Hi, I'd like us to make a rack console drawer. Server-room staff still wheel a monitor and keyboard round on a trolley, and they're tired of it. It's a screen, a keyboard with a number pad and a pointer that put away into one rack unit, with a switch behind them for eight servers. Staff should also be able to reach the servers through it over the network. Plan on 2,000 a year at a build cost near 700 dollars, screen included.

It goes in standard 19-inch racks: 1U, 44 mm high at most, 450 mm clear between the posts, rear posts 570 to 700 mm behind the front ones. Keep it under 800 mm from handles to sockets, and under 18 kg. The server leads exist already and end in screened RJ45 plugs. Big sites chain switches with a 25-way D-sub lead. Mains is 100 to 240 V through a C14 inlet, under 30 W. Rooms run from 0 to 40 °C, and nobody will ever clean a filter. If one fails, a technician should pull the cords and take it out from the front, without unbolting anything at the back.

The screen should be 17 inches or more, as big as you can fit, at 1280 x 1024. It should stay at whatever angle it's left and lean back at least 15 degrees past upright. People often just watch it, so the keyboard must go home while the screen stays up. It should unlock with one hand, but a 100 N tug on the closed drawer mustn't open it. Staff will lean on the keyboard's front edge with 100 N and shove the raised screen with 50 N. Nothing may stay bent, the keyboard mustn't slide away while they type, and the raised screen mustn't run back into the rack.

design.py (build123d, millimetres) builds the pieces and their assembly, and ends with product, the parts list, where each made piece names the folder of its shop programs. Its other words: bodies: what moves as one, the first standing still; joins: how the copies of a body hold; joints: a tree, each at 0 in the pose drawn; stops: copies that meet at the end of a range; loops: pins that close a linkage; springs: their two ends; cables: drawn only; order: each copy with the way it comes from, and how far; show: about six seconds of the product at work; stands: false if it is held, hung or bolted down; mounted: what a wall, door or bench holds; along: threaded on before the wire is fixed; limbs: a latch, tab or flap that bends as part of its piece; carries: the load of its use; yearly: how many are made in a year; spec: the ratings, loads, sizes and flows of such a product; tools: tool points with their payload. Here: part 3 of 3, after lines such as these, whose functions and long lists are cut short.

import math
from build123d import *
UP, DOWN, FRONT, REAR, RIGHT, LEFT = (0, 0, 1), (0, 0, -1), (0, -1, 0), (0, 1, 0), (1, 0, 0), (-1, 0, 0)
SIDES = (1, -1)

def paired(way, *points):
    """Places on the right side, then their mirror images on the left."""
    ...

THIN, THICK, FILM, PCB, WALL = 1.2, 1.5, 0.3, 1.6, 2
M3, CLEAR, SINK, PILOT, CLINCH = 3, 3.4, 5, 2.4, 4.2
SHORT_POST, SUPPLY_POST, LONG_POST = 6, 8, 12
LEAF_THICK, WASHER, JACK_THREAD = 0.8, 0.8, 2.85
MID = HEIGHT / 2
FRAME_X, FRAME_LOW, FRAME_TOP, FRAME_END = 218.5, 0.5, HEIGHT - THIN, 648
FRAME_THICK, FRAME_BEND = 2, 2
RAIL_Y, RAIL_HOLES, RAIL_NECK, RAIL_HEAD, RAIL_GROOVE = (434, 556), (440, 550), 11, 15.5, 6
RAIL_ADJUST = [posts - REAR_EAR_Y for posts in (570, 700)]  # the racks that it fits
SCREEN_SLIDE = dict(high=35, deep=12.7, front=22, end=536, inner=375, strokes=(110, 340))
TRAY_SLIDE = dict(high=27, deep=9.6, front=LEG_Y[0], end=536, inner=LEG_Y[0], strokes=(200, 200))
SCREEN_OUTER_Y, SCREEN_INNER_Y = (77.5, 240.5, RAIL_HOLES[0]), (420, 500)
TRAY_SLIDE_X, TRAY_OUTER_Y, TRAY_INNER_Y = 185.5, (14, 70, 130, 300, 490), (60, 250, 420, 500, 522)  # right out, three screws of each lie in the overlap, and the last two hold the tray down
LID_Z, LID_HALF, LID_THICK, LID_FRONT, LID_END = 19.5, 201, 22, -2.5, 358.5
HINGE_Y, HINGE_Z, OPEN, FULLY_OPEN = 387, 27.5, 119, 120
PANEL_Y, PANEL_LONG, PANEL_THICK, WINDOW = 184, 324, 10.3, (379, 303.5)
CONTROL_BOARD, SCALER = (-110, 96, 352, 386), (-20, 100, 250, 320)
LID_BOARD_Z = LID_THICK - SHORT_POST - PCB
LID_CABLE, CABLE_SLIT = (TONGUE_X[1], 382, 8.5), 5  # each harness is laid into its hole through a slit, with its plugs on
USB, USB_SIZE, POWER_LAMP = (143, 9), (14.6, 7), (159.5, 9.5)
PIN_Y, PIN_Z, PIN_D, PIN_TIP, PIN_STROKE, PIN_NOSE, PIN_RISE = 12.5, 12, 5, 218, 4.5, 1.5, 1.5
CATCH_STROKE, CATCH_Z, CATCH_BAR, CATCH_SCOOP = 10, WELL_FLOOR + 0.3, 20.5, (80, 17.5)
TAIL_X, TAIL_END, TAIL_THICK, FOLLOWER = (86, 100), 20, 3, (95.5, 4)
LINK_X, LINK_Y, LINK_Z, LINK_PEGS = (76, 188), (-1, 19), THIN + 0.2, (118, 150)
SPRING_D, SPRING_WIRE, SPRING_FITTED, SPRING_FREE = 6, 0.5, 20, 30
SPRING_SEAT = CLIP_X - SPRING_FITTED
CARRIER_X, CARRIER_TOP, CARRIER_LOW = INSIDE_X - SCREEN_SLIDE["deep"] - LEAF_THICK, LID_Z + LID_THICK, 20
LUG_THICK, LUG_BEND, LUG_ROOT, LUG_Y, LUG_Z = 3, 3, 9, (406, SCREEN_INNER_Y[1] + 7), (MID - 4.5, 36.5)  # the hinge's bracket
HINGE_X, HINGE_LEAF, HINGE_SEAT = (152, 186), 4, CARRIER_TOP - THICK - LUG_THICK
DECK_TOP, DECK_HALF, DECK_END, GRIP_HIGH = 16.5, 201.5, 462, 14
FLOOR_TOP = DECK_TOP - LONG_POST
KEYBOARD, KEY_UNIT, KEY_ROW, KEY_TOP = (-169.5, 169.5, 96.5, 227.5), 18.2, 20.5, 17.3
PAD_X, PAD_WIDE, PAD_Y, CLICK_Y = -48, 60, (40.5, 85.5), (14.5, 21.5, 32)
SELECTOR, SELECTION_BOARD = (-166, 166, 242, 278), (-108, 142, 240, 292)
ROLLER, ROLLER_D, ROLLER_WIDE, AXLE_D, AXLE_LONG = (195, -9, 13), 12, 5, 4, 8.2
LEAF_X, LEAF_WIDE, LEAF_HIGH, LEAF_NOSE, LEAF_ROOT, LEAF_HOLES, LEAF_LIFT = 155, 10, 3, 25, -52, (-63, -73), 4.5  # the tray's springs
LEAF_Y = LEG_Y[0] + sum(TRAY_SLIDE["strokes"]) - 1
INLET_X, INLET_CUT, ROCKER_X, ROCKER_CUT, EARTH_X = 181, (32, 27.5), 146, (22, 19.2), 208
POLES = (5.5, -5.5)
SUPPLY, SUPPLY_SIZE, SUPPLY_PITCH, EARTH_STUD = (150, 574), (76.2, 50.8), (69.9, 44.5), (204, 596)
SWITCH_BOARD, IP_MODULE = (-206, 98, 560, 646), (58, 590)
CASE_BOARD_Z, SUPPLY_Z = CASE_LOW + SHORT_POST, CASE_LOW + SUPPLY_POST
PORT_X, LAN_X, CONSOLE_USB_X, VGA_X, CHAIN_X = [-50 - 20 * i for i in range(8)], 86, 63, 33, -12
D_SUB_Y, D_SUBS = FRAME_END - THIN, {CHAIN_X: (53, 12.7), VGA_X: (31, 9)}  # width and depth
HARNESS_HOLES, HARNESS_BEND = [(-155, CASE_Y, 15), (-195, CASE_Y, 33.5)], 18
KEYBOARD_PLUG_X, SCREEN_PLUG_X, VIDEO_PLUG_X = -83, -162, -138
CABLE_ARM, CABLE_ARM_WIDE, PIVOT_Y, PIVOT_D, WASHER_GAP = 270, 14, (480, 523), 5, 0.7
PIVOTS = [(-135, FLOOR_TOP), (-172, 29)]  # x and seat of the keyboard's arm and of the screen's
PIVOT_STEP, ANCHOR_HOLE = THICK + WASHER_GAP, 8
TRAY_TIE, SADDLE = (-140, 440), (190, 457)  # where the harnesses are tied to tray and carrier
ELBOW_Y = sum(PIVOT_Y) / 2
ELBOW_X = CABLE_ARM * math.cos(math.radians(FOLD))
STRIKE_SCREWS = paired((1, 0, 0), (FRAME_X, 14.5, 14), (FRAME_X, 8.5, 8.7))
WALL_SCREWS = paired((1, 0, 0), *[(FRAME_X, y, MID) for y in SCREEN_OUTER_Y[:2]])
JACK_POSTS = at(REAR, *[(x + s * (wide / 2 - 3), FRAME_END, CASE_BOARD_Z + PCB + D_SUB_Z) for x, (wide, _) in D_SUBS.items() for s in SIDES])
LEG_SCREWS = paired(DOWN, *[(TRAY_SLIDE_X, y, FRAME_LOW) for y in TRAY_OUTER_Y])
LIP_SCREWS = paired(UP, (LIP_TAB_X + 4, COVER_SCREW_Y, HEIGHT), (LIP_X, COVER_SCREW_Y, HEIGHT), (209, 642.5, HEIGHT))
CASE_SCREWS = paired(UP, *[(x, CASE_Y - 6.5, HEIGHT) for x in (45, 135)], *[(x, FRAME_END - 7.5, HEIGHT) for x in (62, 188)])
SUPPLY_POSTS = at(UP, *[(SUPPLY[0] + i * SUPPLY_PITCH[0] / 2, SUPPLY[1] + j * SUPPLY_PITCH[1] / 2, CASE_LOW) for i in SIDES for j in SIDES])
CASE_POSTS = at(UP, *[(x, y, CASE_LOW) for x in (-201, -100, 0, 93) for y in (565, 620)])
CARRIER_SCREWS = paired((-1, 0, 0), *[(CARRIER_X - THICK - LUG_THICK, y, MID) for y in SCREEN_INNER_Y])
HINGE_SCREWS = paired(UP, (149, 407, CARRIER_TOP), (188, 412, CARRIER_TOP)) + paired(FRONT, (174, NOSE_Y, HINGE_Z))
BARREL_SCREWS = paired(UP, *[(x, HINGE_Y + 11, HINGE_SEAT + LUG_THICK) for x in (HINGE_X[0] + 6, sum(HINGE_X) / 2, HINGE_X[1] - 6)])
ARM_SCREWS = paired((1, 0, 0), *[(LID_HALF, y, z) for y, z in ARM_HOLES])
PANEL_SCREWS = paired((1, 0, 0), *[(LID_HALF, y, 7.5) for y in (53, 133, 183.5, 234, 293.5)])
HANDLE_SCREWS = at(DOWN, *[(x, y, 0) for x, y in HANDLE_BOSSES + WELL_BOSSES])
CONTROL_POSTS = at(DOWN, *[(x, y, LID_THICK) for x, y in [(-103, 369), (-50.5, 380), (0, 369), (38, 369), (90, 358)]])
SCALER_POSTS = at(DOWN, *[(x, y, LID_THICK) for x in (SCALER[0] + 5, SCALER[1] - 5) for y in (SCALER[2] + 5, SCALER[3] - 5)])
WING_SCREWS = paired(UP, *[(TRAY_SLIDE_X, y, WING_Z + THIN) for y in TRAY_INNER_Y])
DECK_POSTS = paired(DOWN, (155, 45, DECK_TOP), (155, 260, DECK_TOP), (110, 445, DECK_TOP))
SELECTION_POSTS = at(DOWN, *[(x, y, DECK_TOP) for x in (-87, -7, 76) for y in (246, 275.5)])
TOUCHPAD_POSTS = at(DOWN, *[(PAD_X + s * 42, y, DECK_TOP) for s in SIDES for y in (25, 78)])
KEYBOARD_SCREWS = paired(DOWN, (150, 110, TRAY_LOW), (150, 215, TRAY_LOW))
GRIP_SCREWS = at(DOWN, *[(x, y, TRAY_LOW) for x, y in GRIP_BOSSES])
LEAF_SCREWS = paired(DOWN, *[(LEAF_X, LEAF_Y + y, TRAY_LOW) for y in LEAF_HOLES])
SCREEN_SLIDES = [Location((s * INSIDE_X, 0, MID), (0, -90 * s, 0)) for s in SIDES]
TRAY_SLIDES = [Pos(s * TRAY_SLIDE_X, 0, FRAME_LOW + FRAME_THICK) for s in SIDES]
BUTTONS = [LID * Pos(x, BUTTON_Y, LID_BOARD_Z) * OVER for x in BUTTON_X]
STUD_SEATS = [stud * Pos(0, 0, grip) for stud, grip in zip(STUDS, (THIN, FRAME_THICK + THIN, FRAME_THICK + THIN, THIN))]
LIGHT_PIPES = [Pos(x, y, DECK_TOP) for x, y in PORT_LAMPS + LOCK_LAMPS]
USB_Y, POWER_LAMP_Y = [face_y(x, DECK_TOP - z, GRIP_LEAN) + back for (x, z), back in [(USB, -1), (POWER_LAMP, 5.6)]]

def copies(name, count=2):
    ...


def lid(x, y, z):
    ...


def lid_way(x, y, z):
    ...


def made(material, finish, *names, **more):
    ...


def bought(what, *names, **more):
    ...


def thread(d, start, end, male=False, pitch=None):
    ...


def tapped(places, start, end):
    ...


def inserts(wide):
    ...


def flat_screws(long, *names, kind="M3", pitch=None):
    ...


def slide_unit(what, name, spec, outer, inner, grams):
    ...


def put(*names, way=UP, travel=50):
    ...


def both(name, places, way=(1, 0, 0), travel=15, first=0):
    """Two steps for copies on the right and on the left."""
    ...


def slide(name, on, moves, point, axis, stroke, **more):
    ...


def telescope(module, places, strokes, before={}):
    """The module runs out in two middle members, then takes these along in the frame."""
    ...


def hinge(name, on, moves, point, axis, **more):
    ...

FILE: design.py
def cable(d, finish, *points):
    """Each point is a body, a place and the way that the cable runs there; on the lid, as the lid is drawn."""
    return {"d": d, "finish": finish, "through": [[body, lid(*point), lid_way(*way)] if body == "lid" else [body, list(point), list(way)] for body, point, way in points]}


def along_arm(name, x, z):
    """Tied on top of a cable arm, with a loop at its elbow. It goes round the far side of both end pivots, so that unfolding slackens it."""
    z, tie, loop = z + 2 * PIVOT_STEP + 3.8, x + ELBOW_X / 2, x + ELBOW_X - 20
    return [*[(f"{name} front arm", (u, v, z), RIGHT) for u, v in [(x + 15, PIVOT_Y[0] + 5), (tie, (PIVOT_Y[0] + ELBOW_Y) / 2), (loop, ELBOW_Y - HARNESS_BEND)]],
            *[(f"{name} rear arm", (u, v, z), LEFT) for u, v in [(loop, ELBOW_Y + HARNESS_BEND), (tie, (PIVOT_Y[1] + ELBOW_Y) / 2)]],
            (f"{name} rear arm", (x + 3, PIVOT_Y[1] - 12, z + 2.5), LEFT)]

def under_saddle(side, y):
    """A quarter turn outward and to the rear, which ends under one of the carrier's tie saddles."""
    x, z = side * (SADDLE[0] + 2), CARRIER_TOP - 11
    return [("screen", (x - side * HARNESS_BEND, y - HARNESS_BEND, z), (side, 0, 0)), ("screen", (x, y, z), REAR)]


PAIR = (1, 2)
FACE, BACK, LID_TOP = lid_way(*DOWN), lid_way(*UP), lid_way(*FRONT)
GREY, BLACK = "#474c58 paint", "#25262a paint"
# Slides are ordered with these lengths and tapped holes.
SCREEN_SLIDE_NAME = "ball-bearing slide 35 x 514, three members, short inner member, opens 450, 25 kg"
HINGE_NAME = "friction torque hinge 6.5 N m, barrel 15 x 34 on a tapped leaf, square shaft end, stops at 0 and 120 degrees"
SCREEN_OUT, TRAY_OUT = [{**{f"{name} rail {i}": spec["strokes"][0] for i in PAIR}, name: spec["strokes"][1]} for name, spec in [("screen", SCREEN_SLIDE), ("keyboard", TRAY_SLIDE)]]
TRAY_FREE = {f"tray spring {i}": LEAF_LIFT for i in PAIR}
ARMS = list(zip(("keyboard", "screen"), PAIR, PIVOTS))
LINKS = ["Right latch link-1", "Left latch link-1"]
ON_SWITCH_BOARD = ["IP module-1", "Chain socket-1", "VGA socket-1", "Console USB-1", *copies("Server port", PORT_X), "LAN port-1"]
BRACKETS, HINGES = ["Right hinge bracket-1", "Left hinge bracket-1"], ["Right hinge-1", "Left hinge-1"]
LATCHES = ["Right screen latch-1", "Left screen latch-1"]
MAINS_Y, TAB_Y, PLUG_Z = FRAME_END - 32, FRAME_END - 20, SUPPLY_Z + 11
TERMINAL_END = Pos(0, 16, WASHER + 2.2)
SOCKET_Z, SELECTION_Z = CASE_BOARD_Z + PCB + 3, DECK_TOP - SHORT_POST + 2

product = {
    "name": "1U dual-rail LCD KVM-over-IP rack drawer",
    "yearly": 2000,
    "pieces": {
        **made("structural steel S600MC", GREY, "Right frame", "Left frame"),  # cold-forming sheet, bent no tighter than its own thickness
        **made("mild steel S235", "zinc steel", "Right hinge bracket", "Left hinge bracket"),
        **made("steel DC01", GREY, "Carrier", "Bezel", "Lid back", "Deck"),
        **made("steel DC01", BLACK, "Rear bracket", "Case", "Cover", "Tray"),
        **made("steel DC01", "zinc steel", "Right strike", "Left strike", "Cable arm", "Arm anchor", "Right latch link", "Left latch link"),
        **made("alloy steel 42CrMo4", "blackened steel", "Hinge arm"),
        **made("aluminium 6063-T6", "black anodised aluminium", "Guide rail"),
        **made("stainless spring steel 301", "stainless steel", "Right screen latch", "Left screen latch", flexible=True),
        **made("steel C45", "nickel", "Lock pin"),
        **made("stainless steel 304", "stainless steel", "Lock spring"),
        **made("acetal (POM)", "black plastic", "Roller", "End cap", "Tray spring"),
        **made("acetal (POM)", "#33363d plastic", "Catch"),
        **made("PC-ABS V0", "#33363d plastic", "Lid handle", "Keyboard handle"),
        **made("PC-ABS V0", "#8d93a3 plastic", "Button"),
        **made("silicone", "#b9bcc4 rubber", "Key mat"),
        **made("PC", "#dfe1e6 plastic", "Control strip", "Selector strip"),
        **made("PC", "#4b4b4d plastic", "Rubbing strip", "Palm rest"),
        **made("rubber", "black rubber", "Deck pad", "Side pad"),
        **made("foam", "black foam", "Panel pad"),
        **made("FR4", "green circuit board", "Switch board", "Selection board", "Control board"),
        **slide_unit(SCREEN_SLIDE_NAME, "Screen slide", SCREEN_SLIDE, SCREEN_OUTER_Y, SCREEN_INNER_Y, (215, 200, 45)),
        **bought(SCREEN_SLIDE_NAME, "Screen slide buffer", material="acetal", finish="white plastic", grams=3),
        **slide_unit("ball-bearing slide 27 x 530, three members, flat mounting, opens 400, 20 kg", "Tray slide", TRAY_SLIDE, TRAY_OUTER_Y, TRAY_INNER_Y, (170, 155, 95)),
        **bought(HINGE_NAME, "Right hinge", material="steel", finish="zinc steel", grams=60, threads=tapped(BARREL_SCREWS[:3], LUG_THICK, LUG_THICK + HINGE_LEAF)),
        **bought(HINGE_NAME, "Left hinge", material="steel", finish="zinc steel", grams=60, threads=tapped(BARREL_SCREWS[3:], LUG_THICK, LUG_THICK + HINGE_LEAF)),
        **bought(HINGE_NAME, "Hinge shaft", material="hardened steel", finish="steel", grams=26, threads=[thread(4, (0, 0, 2.8), (0, 0, -7))]),
        **bought("19-inch TFT panel 1280 x 1024, LED backlit, 12 V 13 W", "LCD panel", material="steel frame and glass", finish="#1d201e plastic", grams=1550, threads=tapped(PANEL_SCREWS, 2 * THIN, 7.5)),
        **bought("VGA to LVDS scaler card with backlight driver, 12 V 2 W", "Scaler card", material="circuit board", finish="green circuit board", grams=45),
        **bought("KVM-over-IP module with VGA capture, Ethernet, USB host and heat sink, 3.3 V 2.5 W", "IP module", material="circuit board", finish="black plastic", grams=35),
        **bought("open frame power supply 100-240 V to 12 V, 2.5 A, 30 W", "Power supply", material="circuit board", finish="green circuit board", grams=68),
        **bought("fused IEC C14 mains inlet 250 V 10 A with a T 1.6 A fuse, snap-in for 1.2 mm sheet", "Mains inlet", material="pa6", finish="black plastic", grams=17),
        **bought("snap-in mains rocker switch, 2-pole, 250 V 6 A", "Mains switch", "Rocker", material="pa66", finish="black plastic", grams=2),
        **bought("low-profile USB keyboard module with number pad and two-port hub", "Keyboard", material="ABS", finish="#3a3b3f plastic", grams=380, threads=tapped(KEYBOARD_SCREWS, THIN, 8)),
        **bought("touchpad module with two buttons, on a board with four screw holes", "Touchpad", material="ABS", finish="#55565a plastic", grams=25),
        **bought("touchpad module with two buttons, on a board with four screw holes", "Touchpad buttons", material="ABS", finish="#b7bfd0 plastic", grams=3),
        **bought("long-stem push switch for a circuit board, 6 square, 13 high, 1.6 N", "Tact switch", "Tact stem", material="pa66", finish="black plastic", grams=0.2),
        **bought("RJ11 jack 6P4C, vertical", "Firmware jack", material="pbt", finish="#3a3b3f plastic", grams=2),
        **bought("miniature slide switch, vertical", "Firmware switch", material="pa66", finish="black plastic", grams=0.5),
        **bought("two-digit LED display 0.3 inch, surface mount", "Station display", material="epoxy", finish="#4a4a48 plastic", grams=1),
        **bought("USB type A socket with solder tags and a screw bracket", "USB socket", material="pbt", finish="nickel", grams=5),
        **bought("twin USB type A socket, right-angle", "Console USB", material="pbt", finish="nickel", grams=5),
        **bought("screened RJ45 jack 8P8C, right-angle", "Server port", material="pbt", finish="nickel", grams=5),
        **bought("screened RJ45 jack 8P8C with magnetics, right-angle", "LAN port", material="pbt", finish="nickel", grams=7),
        **bought("D-sub plug, 25 ways, right-angle, with 4-40 inserts", "Chain socket", material="pbt", finish="nickel", grams=12, threads=inserts(D_SUBS[CHAIN_X][0])),
        **bought("D-sub socket, 15 ways in three rows, right-angle, with 4-40 inserts", "VGA socket", material="pbt", finish="nickel", grams=6, threads=inserts(D_SUBS[VGA_X][0])),
        **bought("D-sub jack post 4-40, hexagon 4.75 x 4.8, stud 5", "Jack post", material="brass", finish="nickel", grams=0.8, threads=[thread(JACK_THREAD, (0, 0, 0), (0, 0, -5), True, 0.635)]),
        **bought("white LED 5 mm, 60 degrees, 20 mA", "Keyboard lamp", material="epoxy", finish="clear", grams=0.3),
        **bought("press-fit light pipe for a 3.2 mm hole, 4.5 long, frosted head", "Light pipe", material="PC", finish="clear", grams=0.05),
        **bought("blue LED 5 mm with built-in resistor, 5 V 10 mA", "Power lamp", material="epoxy", finish="#7fa6d8 clear", grams=0.3),
        **bought("split rubber grommet for a 10 mm hole", "Case grommet", material="rubber", finish="black rubber", grams=0.5),
        **bought("split rubber grommet for an 8 mm hole", "Lid grommet", material="rubber", finish="black rubber", grams=0.4),
        **bought("cable tie saddle with an M3 insert", "Tie saddle", material="pa66", finish="black plastic", grams=1, threads=tapped([Pos()], 0, 5)),
        **bought("crimp ring terminal M4, 0.5-1.5 mm2", "Earth terminal", material="tinned copper", finish="tin", grams=1),
        **bought("toothed lock washer M4, DIN 6798", "Toothed washer", material="spring steel", finish="zinc steel", grams=0.2),
        **bought("low-head shoulder screw M3, shoulder 5 x 2.2, thread lock", "Pivot screw", material="steel", finish="zinc steel", threads=[thread(M3, (0, 0, 0), (0, 0, -2.5), True)]),
        **flat_screws(4, "Strike screw", "Cover screw", "Wall screw", "Leg screw", "Hinge screw"),
        **flat_screws(6, "Rail screw", "Barrel screw", "Saddle screw", "Panel screw", "Arm screw", "Keyboard screw", "Deck screw"),
        **flat_screws(8, "Carrier screw"),
        **flat_screws(8, "Handle screw", "Grip screw", "Spring screw", "Socket screw", kind="thread-forming 3", pitch=-1.2),
        **bought("M3 x 4 wafer-head screw, cross recess, head 6 x 1, nylon locking patch", "Wing screw", "Scaler screw", material="steel", finish="zinc steel", threads=[thread(M3, (0, 0, 0), (0, 0, -4), True)]),
        **bought("large washer ISO7093 M4, 12 x 1", "Shaft washer", material="steel", finish="zinc steel", grams=0.8),
        **bought("ISO7045 M3x5", "Case board screw", "Anchor screw", "Lid board screw", "Selection screw", "Touchpad screw"),
        **bought("ISO7045 M4x8", "Bonding screw"),
        **bought("pan head screw M4 x 8, cross recess, thread lock", "Shaft screw", material="steel", finish="zinc steel", threads=[thread(4, (0, 0, 0), (0, 0, -8), True)]),
        **bought("STANDOFF M3x6", "Case post", "Lid post", "Selection post", "Touchpad post", "Follower"),
        **bought("STANDOFF M3x8", "Supply post"),
        **bought("STANDOFF M3x12", "Deck post"),
        **bought("STUD M4x10", "Earth stud"),
        **bought("headless steel stud M4 x 10 for welding", "Frame stud", material="steel", finish="steel", grams=1, threads=[thread(4, (0, 0, FRAME_THICK), (0, 0, 10), True)]),
        **bought("ISO4032 M4", "Earth nut"),
        **bought("DIN137 M5", "Wave washer"),
        **bought("DIN6799 3.2", "Pin clip"),
    },
    "bodies": {
        "frame": ["Right frame-1"],
        "rocker": ["Rocker-1"],
        **{f"rear bracket {i}": [f"Rear bracket-{i}", f"End cap-{i}"] for i in PAIR},
        **{f"screen rail {i}": [f"Screen slide middle-{i}", f"Screen slide buffer-{i}"] for i in PAIR},
        "screen": ["Carrier-1", *BRACKETS, *HINGES, *copies("Tie saddle"), *copies("Saddle screw"), "Pivot screw-2", "Wave washer-2", *LATCHES,
                   *copies("Screen slide inner"), *copies("Carrier screw", CARRIER_SCREWS), *copies("Hinge screw", HINGE_SCREWS), *copies("Barrel screw", BARREL_SCREWS)],
        "lid": ["Lid back-1", "Bezel-1", "LCD panel-1", "Scaler card-1", "Control board-1", "Firmware jack-1", "Firmware switch-1", "Lid grommet-1", "Control strip-1", "Lid handle-1", "Keyboard lamp-1",
                *[copy for name in ("Hinge shaft", "Hinge arm", "Shaft washer", "Shaft screw", "Rubbing strip", "Side pad", "Panel pad", "Lock spring") for copy in copies(name)],
                *copies("Panel screw", PANEL_SCREWS), *copies("Arm screw", ARM_SCREWS), *copies("Handle screw", HANDLE_SCREWS), *copies("Tact switch", BUTTONS),
                *copies("Lid post", CONTROL_POSTS + SCALER_POSTS), *copies("Lid board screw", CONTROL_POSTS), *copies("Scaler screw", SCALER_POSTS)],
        **{f"button {i + 1}": [f"Button-{i + 1}", f"Tact stem-{i + 1}"] for i in range(len(BUTTONS))},
        "catch": ["Catch-1"],
        **{f"pin {i}": [link, f"Follower-{i}", f"Lock pin-{i}", f"Pin clip-{i}"] for i, link in zip(PAIR, LINKS)},
        **{f"keyboard rail {i}": [f"Tray slide middle-{i}"] for i in PAIR},
        "keyboard": ["Tray-1", "Deck-1", "Keyboard-1", "Keyboard handle-1", "USB socket-1", "Power lamp-1", "Selection board-1", "Station display-1", "Key mat-1", "Touchpad-1",
                     "Touchpad buttons-1", "Selector strip-1", "Palm rest-1", "Pivot screw-1", "Wave washer-1", *copies("Tray slide inner"), *copies("Tray spring"), *copies("Deck pad"),
                     *copies("Wing screw", WING_SCREWS), *copies("Spring screw", LEAF_SCREWS), *copies("Socket screw"), *copies("Keyboard screw", KEYBOARD_SCREWS),
                     *copies("Grip screw", GRIP_SCREWS), *copies("Deck post", DECK_POSTS), *copies("Deck screw", DECK_POSTS), *copies("Selection post", SELECTION_POSTS),
                     *copies("Selection screw", SELECTION_POSTS), *copies("Touchpad post", TOUCHPAD_POSTS), *copies("Touchpad screw", TOUCHPAD_POSTS), *copies("Light pipe", LIGHT_PIPES)],
        **{f"roller {i}": [f"Roller-{i}"] for i in PAIR},
        **{f"{name} front arm": [f"Cable arm-{i}", f"Pivot screw-{i + 2}", f"Wave washer-{i + 2}"] for name, i, _ in ARMS},
        **{f"{name} rear arm": [f"Cable arm-{i + 2}", f"Pivot screw-{i + 4}", f"Wave washer-{i + 4}"] for name, i, _ in ARMS},
    },
    "joins": [
        # Posts, followers and earth studs are self-clinching: pressed in, the sheet flows into a groove under their heads. The frames are too hard for that, so their studs are welded
        *[[post, sheet, "press"] for name, places, sheet in [("Case post", CASE_POSTS, "Case-1"), ("Supply post", SUPPLY_POSTS, "Case-1"),
                                                             ("Lid post", CONTROL_POSTS + SCALER_POSTS, "Lid back-1"), ("Deck post", DECK_POSTS, "Deck-1"),
                                                             ("Selection post", SELECTION_POSTS, "Deck-1"), ("Touchpad post", TOUCHPAD_POSTS, "Deck-1")] for post in copies(name, places)],
        *[[stud, sheet, "press"] for stud, sheet in zip(copies("Earth stud"), ("Case-1", "Cover-1"))],
        *[[stud, frame, "weld"] for stud, frame in zip(copies("Frame stud"), ("Right frame-1", "Left frame-1"))],
        *[[f"Follower-{i}", link, "press"] for i, link in zip(PAIR, LINKS)],
        *[[cap, stem, "press"] for cap, stem in zip(copies("Button", BUTTONS), copies("Tact stem", BUTTONS))],
        *[[f"Hinge arm-{i}", f"Hinge shaft-{i}", "press"] for i in PAIR],
        *[[pipe, "Deck-1", "press"] for pipe in copies("Light pipe", LIGHT_PIPES)],
        ["Power lamp-1", "Keyboard handle-1", "glue"], *[[pad, "Lid back-1", "glue"] for pad in copies("Panel pad")],
        *[[copy, "Case-1", "snap"] for copy in ["Mains inlet-1", "Mains switch-1", *copies("Case grommet")]], ["Lid grommet-1", "Lid back-1", "snap"],
        *[[f"End cap-{i}", f"Rear bracket-{i}", "snap"] for i in PAIR],
        *[[copy, "Control board-1", "solder"] for copy in ["Firmware jack-1", "Firmware switch-1", "Keyboard lamp-1", *copies("Tact switch", BUTTONS)]],
        *[[copy, "Switch board-1", "solder"] for copy in ON_SWITCH_BOARD], ["Station display-1", "Selection board-1", "solder"],
        *[[copy, "Bezel-1", "glue"] for copy in ["Control strip-1", *copies("Rubbing strip"), *copies("Side pad")]],
        *[[copy, "Deck-1", "glue"] for copy in ["Selector strip-1", "Palm rest-1", *copies("Deck pad")]],
    ],
    "joints": [
        *telescope("screen", SCREEN_SLIDES, SCREEN_OUT),
        *telescope("keyboard", TRAY_SLIDES, TRAY_OUT, {**SCREEN_OUT, **TRAY_FREE}),
        hinge("lid", "screen", "lid", (0, HINGE_Y, HINGE_Z), RIGHT, range=[OPEN - FULLY_OPEN, OPEN], after={**SCREEN_OUT, **TRAY_OUT}, holds_by=["Hinge shaft-1", "Right hinge-1"]),
        slide("catch", "lid", "catch", lid(0, LID_FRONT, CATCH_Z), LID_TOP, CATCH_STROKE, holds_by="hand"),
        *[slide(f"pin {i}", "lid", f"pin {i}", lid(s * LINK_X[1], PIN_Y, PIN_Z), (-s, 0, 0), PIN_STROKE) for i, s in zip(PAIR, SIDES)],
        *[slide(f"button {i + 1}", "lid", f"button {i + 1}", place.position, BACK, 0.25) for i, place in enumerate(BUTTONS)],
        *[hinge(f"roller {i}", "keyboard", f"roller {i}", place.position, RIGHT) for i, place in zip(PAIR, paired(RIGHT, ROLLER))],
        *[slide(f"rear bracket {i}", "frame", f"rear bracket {i}", (s * FRAME_X, RAIL_HOLES[1], MID), REAR, RAIL_ADJUST[1], range=RAIL_ADJUST, comes_out=True) for i, s in zip(PAIR, SIDES)],
        *[hinge(f"{name} arm root", "frame", f"{name} rear arm", (x, PIVOT_Y[1], z), UP, range=[-65, 0]) for name, _, (x, z) in ARMS],
        *[hinge(f"{name} arm elbow", f"{name} rear arm", f"{name} front arm", (x + ELBOW_X, ELBOW_Y, z), UP, range=[0, 130]) for name, _, (x, z) in ARMS],
        hinge("mains switch", "frame", "rocker", (ROCKER_X, FRAME_END + 1, MID), RIGHT, range=[0, 20], holds_by=["Rocker-1", "Mains switch-1"]),
    ],

    "limbs": [{"name": f"tray spring {i}", "of": f"Tray spring-{i}", "box": [[-LEAF_WIDE, LEAF_ROOT, -5], [LEAF_WIDE, 10, 5]],
               "at": [s * LEAF_X, LEAF_Y + LEAF_ROOT, FLOOR_TOP + LEAF_HIGH / 2], "axis": RIGHT, "range": [0, LEAF_LIFT]} for i, s in zip(PAIR, SIDES)],
    "loops": [
        *[{"between": [f"{name} front arm", name], "at": [x, PIVOT_Y[0], z], "axis": UP} for name, _, (x, z) in ARMS],
        *[{"between": ["catch", f"pin {i}"], "type": "slot", "at": lid(s * FOLLOWER[0], FOLLOWER[1], CATCH_Z + 1), "axis": BACK, "along": lid_way(-s * PIN_STROKE, CATCH_STROKE, 0)} for i, s in zip(PAIR, SIDES)],
    ],
    "stops": [{"joint": "lid", "at": OPEN - FULLY_OPEN, "between": ["Hinge arm-1", "Carrier-1"]}, {"joint": "lid", "at": OPEN, "between": ["Rubbing strip-1", "Roller-1"]},
              *[{"joint": f"rear bracket {i}", "at": RAIL_ADJUST[0], "between": [f"Rear bracket-{i}", f"Guide rail-{i}"]} for i in PAIR]],
    "springs": [{"copy": f"Lock spring-{i}", "from": ["lid", lid(s * SPRING_SEAT, PIN_Y, PIN_Z)], "to": [f"pin {i}", lid(s * (SPRING_SEAT + SPRING_FITTED), PIN_Y, PIN_Z)]} for i, s in zip(PAIR, SIDES)],

    "cables": [
        # Live and neutral pass the rocker, on insulated flag receptacles
        *[wire for colour, s, pole in zip(("brown plastic", "blue plastic"), SIDES, POLES) for wire in [
            cable(2.4, colour, ("frame", (INLET_X + 3, MAINS_Y, MID + 7 * s), FRONT), ("frame", (INLET_X - 14, MAINS_Y - 6, MID + 10 + 4 * s), LEFT), ("frame", (ROCKER_X + pole, TAB_Y, MID + 7), REAR)),
            cable(2.4, colour, ("frame", (ROCKER_X + pole, TAB_Y, MID), FRONT), ("frame", (SUPPLY[0] + 27 + 3 * s, SUPPLY[1] + 22, 31), FRONT), ("frame", (SUPPLY[0] + 35, SUPPLY[1] + 4 * s, PLUG_Z), DOWN))]],
        cable(2.6, "green and yellow plastic", ("frame", (INLET_X + 7, MAINS_Y, MID), FRONT), ("frame", (EARTH_STUD[0] - 3, MAINS_Y + 6, 16), REAR), ("frame", (EARTH_STUD[0], EARTH_STUD[1] + 16, 5.4), FRONT)),
        cable(2.6, "green and yellow plastic", ("frame", (STUD_SEATS[3] * TERMINAL_END).position, LEFT), ("frame", (-150, 590, 36), LEFT), ("frame", (STUD_SEATS[2] * TERMINAL_END).position, REAR)),
        *[cable(2, colour, ("frame", (SUPPLY[0] - 35, SUPPLY[1] + dy, PLUG_Z), UP), ("frame", (SWITCH_BOARD[1] - 6, SUPPLY[1] + 6 + dy, SOCKET_Z + 4), DOWN)) for colour, dy in [("red plastic", -2), ("black plastic", 2)]],
        # Each harness has a braid, which the boards' plated screw holes bond to case, lid and deck; the screen's carries the colours in three coaxial cores
        cable(4.5, "black rubber", ("lid", (40, SCALER[3], LID_THICK - 4), REAR), ("lid", (71, 349, 13), (0.6, 0.7, -0.25)), ("lid", LID_CABLE, RIGHT),
              *under_saddle(1, SADDLE[1] - 16), ("screen", (SADDLE[0] - 16, SADDLE[1] + 2, CARRIER_TOP - 11), LEFT), *under_saddle(-1, SADDLE[1] + 5),
              *along_arm("screen", *PIVOTS[1]), ("frame", HARNESS_HOLES[1], REAR), ("frame", (SCREEN_PLUG_X, SWITCH_BOARD[2] + 6, SOCKET_Z + 3), DOWN)),
        cable(4, "black rubber", ("keyboard", (-75, SELECTION_BOARD[3], SELECTION_Z), REAR), ("keyboard", (*TRAY_TIE, FLOOR_TOP + 2), REAR), ("keyboard", (TRAY_TIE[0], DECK_END, 11), REAR),
              *along_arm("keyboard", *PIVOTS[0]), ("frame", HARNESS_HOLES[0], REAR), ("frame", (VIDEO_PLUG_X + 3, SWITCH_BOARD[2] - 2, 24), (1, 0, 0.3)),
              ("frame", (KEYBOARD_PLUG_X - HARNESS_BEND, SWITCH_BOARD[2] + 6, 32), RIGHT), ("frame", (KEYBOARD_PLUG_X, SWITCH_BOARD[2] + 6, SOCKET_Z + 3), DOWN)),
        cable(2.5, "grey plastic", ("lid", (40, SCALER[2], LID_THICK - 4), FRONT), ("lid", (40, 215, THIN + PANEL_THICK), DOWN)),
        cable(2.5, "grey plastic", ("lid", (25, SCALER[3], LID_THICK - 4), REAR), ("lid", (20, CONTROL_BOARD[2] + 3, LID_BOARD_Z - 2), REAR)),
        cable(2.5, "grey plastic", ("keyboard", (-50, KEYBOARD[3], 9), REAR), ("keyboard", (-50, SELECTION_BOARD[2] + 3, SELECTION_Z), REAR)),
        cable(1.5, "grey plastic", ("keyboard", (PAD_X, PAD_Y[1] + 4, 13), REAR), ("keyboard", (PAD_X, KEYBOARD[2], 11), REAR)),
        cable(2.5, "black rubber", ("keyboard", (USB[0], USB_Y + 16, USB[1]), REAR), ("keyboard", (USB[0] - 3, 0, 9), REAR), ("keyboard", (USB[0] - 15, 30, 9), REAR), ("keyboard", (USB[0] - 15, KEYBOARD[2], 9), REAR)),
        *[cable(1, colour, ("keyboard", (POWER_LAMP[0] + dx, POWER_LAMP_Y + 4, POWER_LAMP[1]), REAR), ("keyboard", (USB[0] + 9, USB_Y + 19, USB[1] + dx), LEFT),
                ("keyboard", (USB[0] + 4, USB_Y + 16, USB[1] + dx), FRONT)) for colour, dx in [("red plastic", -1.3), ("black plastic", 1.3)]],  # the lamp hangs on the socket's 5 V
    ],
    "order": [
        put("Case-1"), put(copies("Case post", CASE_POSTS), copies("Supply post", SUPPLY_POSTS), "Earth stud-1", way=DOWN, travel=15),
        {"group": "switch", "steps": [put("Switch board-1"), put(ON_SWITCH_BOARD)]},
        {"put": ["@switch"], "path": [[0, -7, 0], [0, 0, 2], [0, -10, 0], [0, 0, 50]]}, put("Power supply-1"), put(copies("Jack post", JACK_POSTS), way=REAR), put(copies("Case board screw", CASE_POSTS + SUPPLY_POSTS)),
        put("Toothed washer-1"), put("Earth terminal-1"), put("Earth nut-1"),
        put("Mains inlet-1", way=REAR), put("Mains switch-1", "Rocker-1", way=REAR), put("Toothed washer-5", way=REAR), put("Bonding screw-1", way=REAR), put(copies("Case grommet"), way=FRONT),
        put("Arm anchor-1", way=FRONT), put("Anchor screw-1", "Anchor screw-2", way=FRONT),
        *[step for i, s, frame in zip(PAIR, SIDES, ("Right frame-1", "Left frame-1")) for step in [
            {"group": f"side {i}", "steps": [put(frame), put(f"Frame stud-{i}", way=(s, 0, 0))]}, put(f"@side {i}", way=(s, 0, 0), travel=80)]],
        *[put(copy, way=LEFT, travel=10) for copy in ("Toothed washer-2", "Earth nut-2")], *[put(copy, way=RIGHT, travel=10) for copy in ("Toothed washer-3", "Earth terminal-2", "Earth nut-3")],
        *both("Guide rail", PAIR), put("Rail screw-2", way=RIGHT), put("Rail screw-4", way=LEFT),
        *[put([f"Tray slide {member}-{i}" for member in ("outer", "middle", "inner")], way=FRONT, travel=560) for i in PAIR], put(copies("Leg screw", LEG_SCREWS), way=DOWN),
        {"group": "keyboard", "steps": [
            put("Tray-1"), put("Keyboard-1"), put(copies("Keyboard screw", KEYBOARD_SCREWS), way=DOWN),
            {"group": "grip", "steps": [put("Keyboard handle-1"), {"put": ["USB socket-1"], "path": [[0, 4.5, 0], [0, 0, 30]]}, put(copies("Socket screw")),
                                        put("Power lamp-1", way=REAR, travel=7), put(copies("Roller"))]},
            put("@grip"), put(copies("Grip screw", GRIP_SCREWS), way=DOWN)]},
        put("@keyboard", way=FRONT, travel=560), put(copies("Wing screw", WING_SCREWS)), put(copies("Tray spring")), put(copies("Spring screw", LEAF_SCREWS), way=DOWN),
        put("Arm anchor-2", way=FRONT), put("Anchor screw-3", "Anchor screw-4", way=FRONT),
        {"group": "deck", "steps": [
            put("Deck-1"), put(copies("Deck post", DECK_POSTS), copies("Selection post", SELECTION_POSTS), copies("Touchpad post", TOUCHPAD_POSTS), copies("Light pipe", LIGHT_PIPES)),
            put("Key mat-1", way=DOWN), put("Touchpad-1", "Touchpad buttons-1", way=DOWN), put(copies("Touchpad screw", TOUCHPAD_POSTS), way=DOWN),
            {"group": "selector", "steps": [put("Selection board-1"), put("Station display-1")]},
            put("@selector", way=DOWN), put(copies("Selection screw", SELECTION_POSTS), way=DOWN), put("Selector strip-1", "Palm rest-1", copies("Deck pad"))]},
        put("@deck"), put(copies("Deck screw", DECK_POSTS), way=DOWN),
        put("Wave washer-1"), put("Cable arm-1"), put("Pivot screw-1"), put("Cable arm-3", way=FRONT, travel=20),
        put("Wave washer-3", "Wave washer-5", way=FRONT, travel=20), put("Pivot screw-3", "Pivot screw-5"),
        {"group": "screen", "steps": [
            put("Carrier-1"), put(copies("Tie saddle"), way=DOWN), put(copies("Saddle screw")),
            *[step for i, bracket, body in zip(PAIR, BRACKETS, HINGES) for step in [
                {"group": f"hinge {i}", "steps": [put(bracket), put(body, f"Hinge shaft-{i}", way=DOWN), put(copies("Barrel screw", BARREL_SCREWS)[3 * i - 3:3 * i])]}, put(f"@hinge {i}", way=DOWN)]],
            put(copies("Hinge screw", 4)), put("Hinge screw-5", "Hinge screw-6", way=FRONT), *both("Hinge arm", PAIR), *both("Shaft washer", PAIR), *both("Shaft screw", PAIR),
            {"group": "lid", "steps": [
                put("Lid back-1"), put(copies("Lid post", CONTROL_POSTS + SCALER_POSTS), way=BACK), put("Lid grommet-1", way=RIGHT),
                {"group": "controls", "steps": [put("Control board-1"), *[put(f"Tact switch-{i + 1}", f"Tact stem-{i + 1}", way=FACE) for i in range(len(BUTTONS))],
                                                put("Firmware jack-1", "Firmware switch-1", "Keyboard lamp-1", copies("Button", BUTTONS), way=FACE)]},
                put("@controls", "Scaler card-1", way=FACE), put(copies("Lid board screw", CONTROL_POSTS), copies("Scaler screw", SCALER_POSTS), copies("Panel pad"), way=FACE),
                {"group": "handle", "steps": [
                    put("Lid handle-1"), put("Catch-1", way=LID_TOP, travel=80),
                    *[step for i, link in zip(PAIR, LINKS) for step in [{"group": f"link {i}", "steps": [put(link), put(f"Follower-{i}", way=FACE)]}, put(f"@link {i}", way=FACE)]]]},
                put("@handle", way=FACE), put(copies("Lock spring"), way=lid_way(*REAR), travel=15), *both("Lock pin", PAIR, travel=60), put(copies("Pin clip"), way=lid_way(*REAR), travel=15),
                put("LCD panel-1", way=FACE), put("Bezel-1", way=FACE), *both("Panel screw", PANEL_SCREWS), put(copies("Handle screw", HANDLE_SCREWS), way=FACE),
                put("Control strip-1", copies("Rubbing strip"), way=FACE), *both("Side pad", PAIR)]},
            put("@lid", way=LID_TOP, travel=120), *both("Arm screw", ARM_SCREWS), put(LATCHES[0], way=RIGHT), put(LATCHES[1], way=LEFT),
            *[put([f"Screen slide {member}-{i}" for member in ("outer", "middle", "buffer", "inner")], way=(s, 0, 0)) for i, s in zip(PAIR, SIDES)],
            *both("Carrier screw", CARRIER_SCREWS, LEFT)]},
        put("@screen", way=FRONT, travel=560), *both("Wall screw", WALL_SCREWS), put("Rail screw-1", way=RIGHT), put("Rail screw-3", way=LEFT),
        put("Right strike-1", "Left strike-1", way=FRONT), *both("Strike screw", STRIKE_SCREWS),
        put("Wave washer-2"), put("Cable arm-2"), put("Pivot screw-2"), {"put": ["Cable arm-4"], "path": [[0, -16, 0], [0, 0, 20], [450, 0, 0]]},
        {"put": ["Wave washer-4", "Wave washer-6"], "path": [[0, -14, 0], [0, 0, 20], [450, 0, 0]]}, put("Pivot screw-4", "Pivot screw-6"),
        {"group": "cover", "steps": [put("Cover-1"), put("Earth stud-2"), *[put(copy, way=DOWN) for copy in ("Toothed washer-4", "Earth terminal-3", "Earth nut-4")]]},
        put("@cover"), put(copies("Cover screw", LIP_SCREWS + CASE_SCREWS)),
        put(copies("Rear bracket"), way=REAR, travel=240), put(copies("End cap"), way=FRONT, travel=20),
    ],
    "show": [
        {"move": TRAY_FREE, "seconds": 0.1}, {"move": {**SCREEN_OUT, **TRAY_OUT}, "seconds": 1.5}, {"move": {"lid": OPEN, **dict.fromkeys(TRAY_FREE, 0)}, "seconds": 1.2},
        {"move": {"catch": CATCH_STROKE}, "seconds": 0.3}, {"move": {"catch": 0}, "seconds": 0.3},
        {"move": {"lid": 25}, "seconds": 1.2}, {"light": True, "move": {"button 5": 0.25, **TRAY_FREE}, "seconds": 0.5}, {"move": dict.fromkeys(TRAY_OUT, 0), "seconds": 1},
    ],
    "carries": [{"on": ["Deck-1"], "newtons": 100}],
    "stands": False,
    "mounted": ["Right frame-1", "Left frame-1"],  # the rear brackets are bolted to the rack too, which holds their setting
    "spec": {
        "size": [482.6, 701, None], "grams": 15300, "volts": 230, "watts": 24.5,
        "mates": [["Right frame-1", "rack 19 1U"], ["Mains inlet-1", "C14"]],
        "swap": {"pull": FRONT, "grip": "Keyboard handle-1", "tools": True},  # stowed and locked, once the rack's own screws are out of the front ears
        "loads": [{"joint": "lid", "newtons": 50}, {"joint": "catch", "newtons": 100}],
        "work": [{"drive": "catch", "by": "finger", "out": "pin 1", "travel": PIN_STROKE}],
    },
}
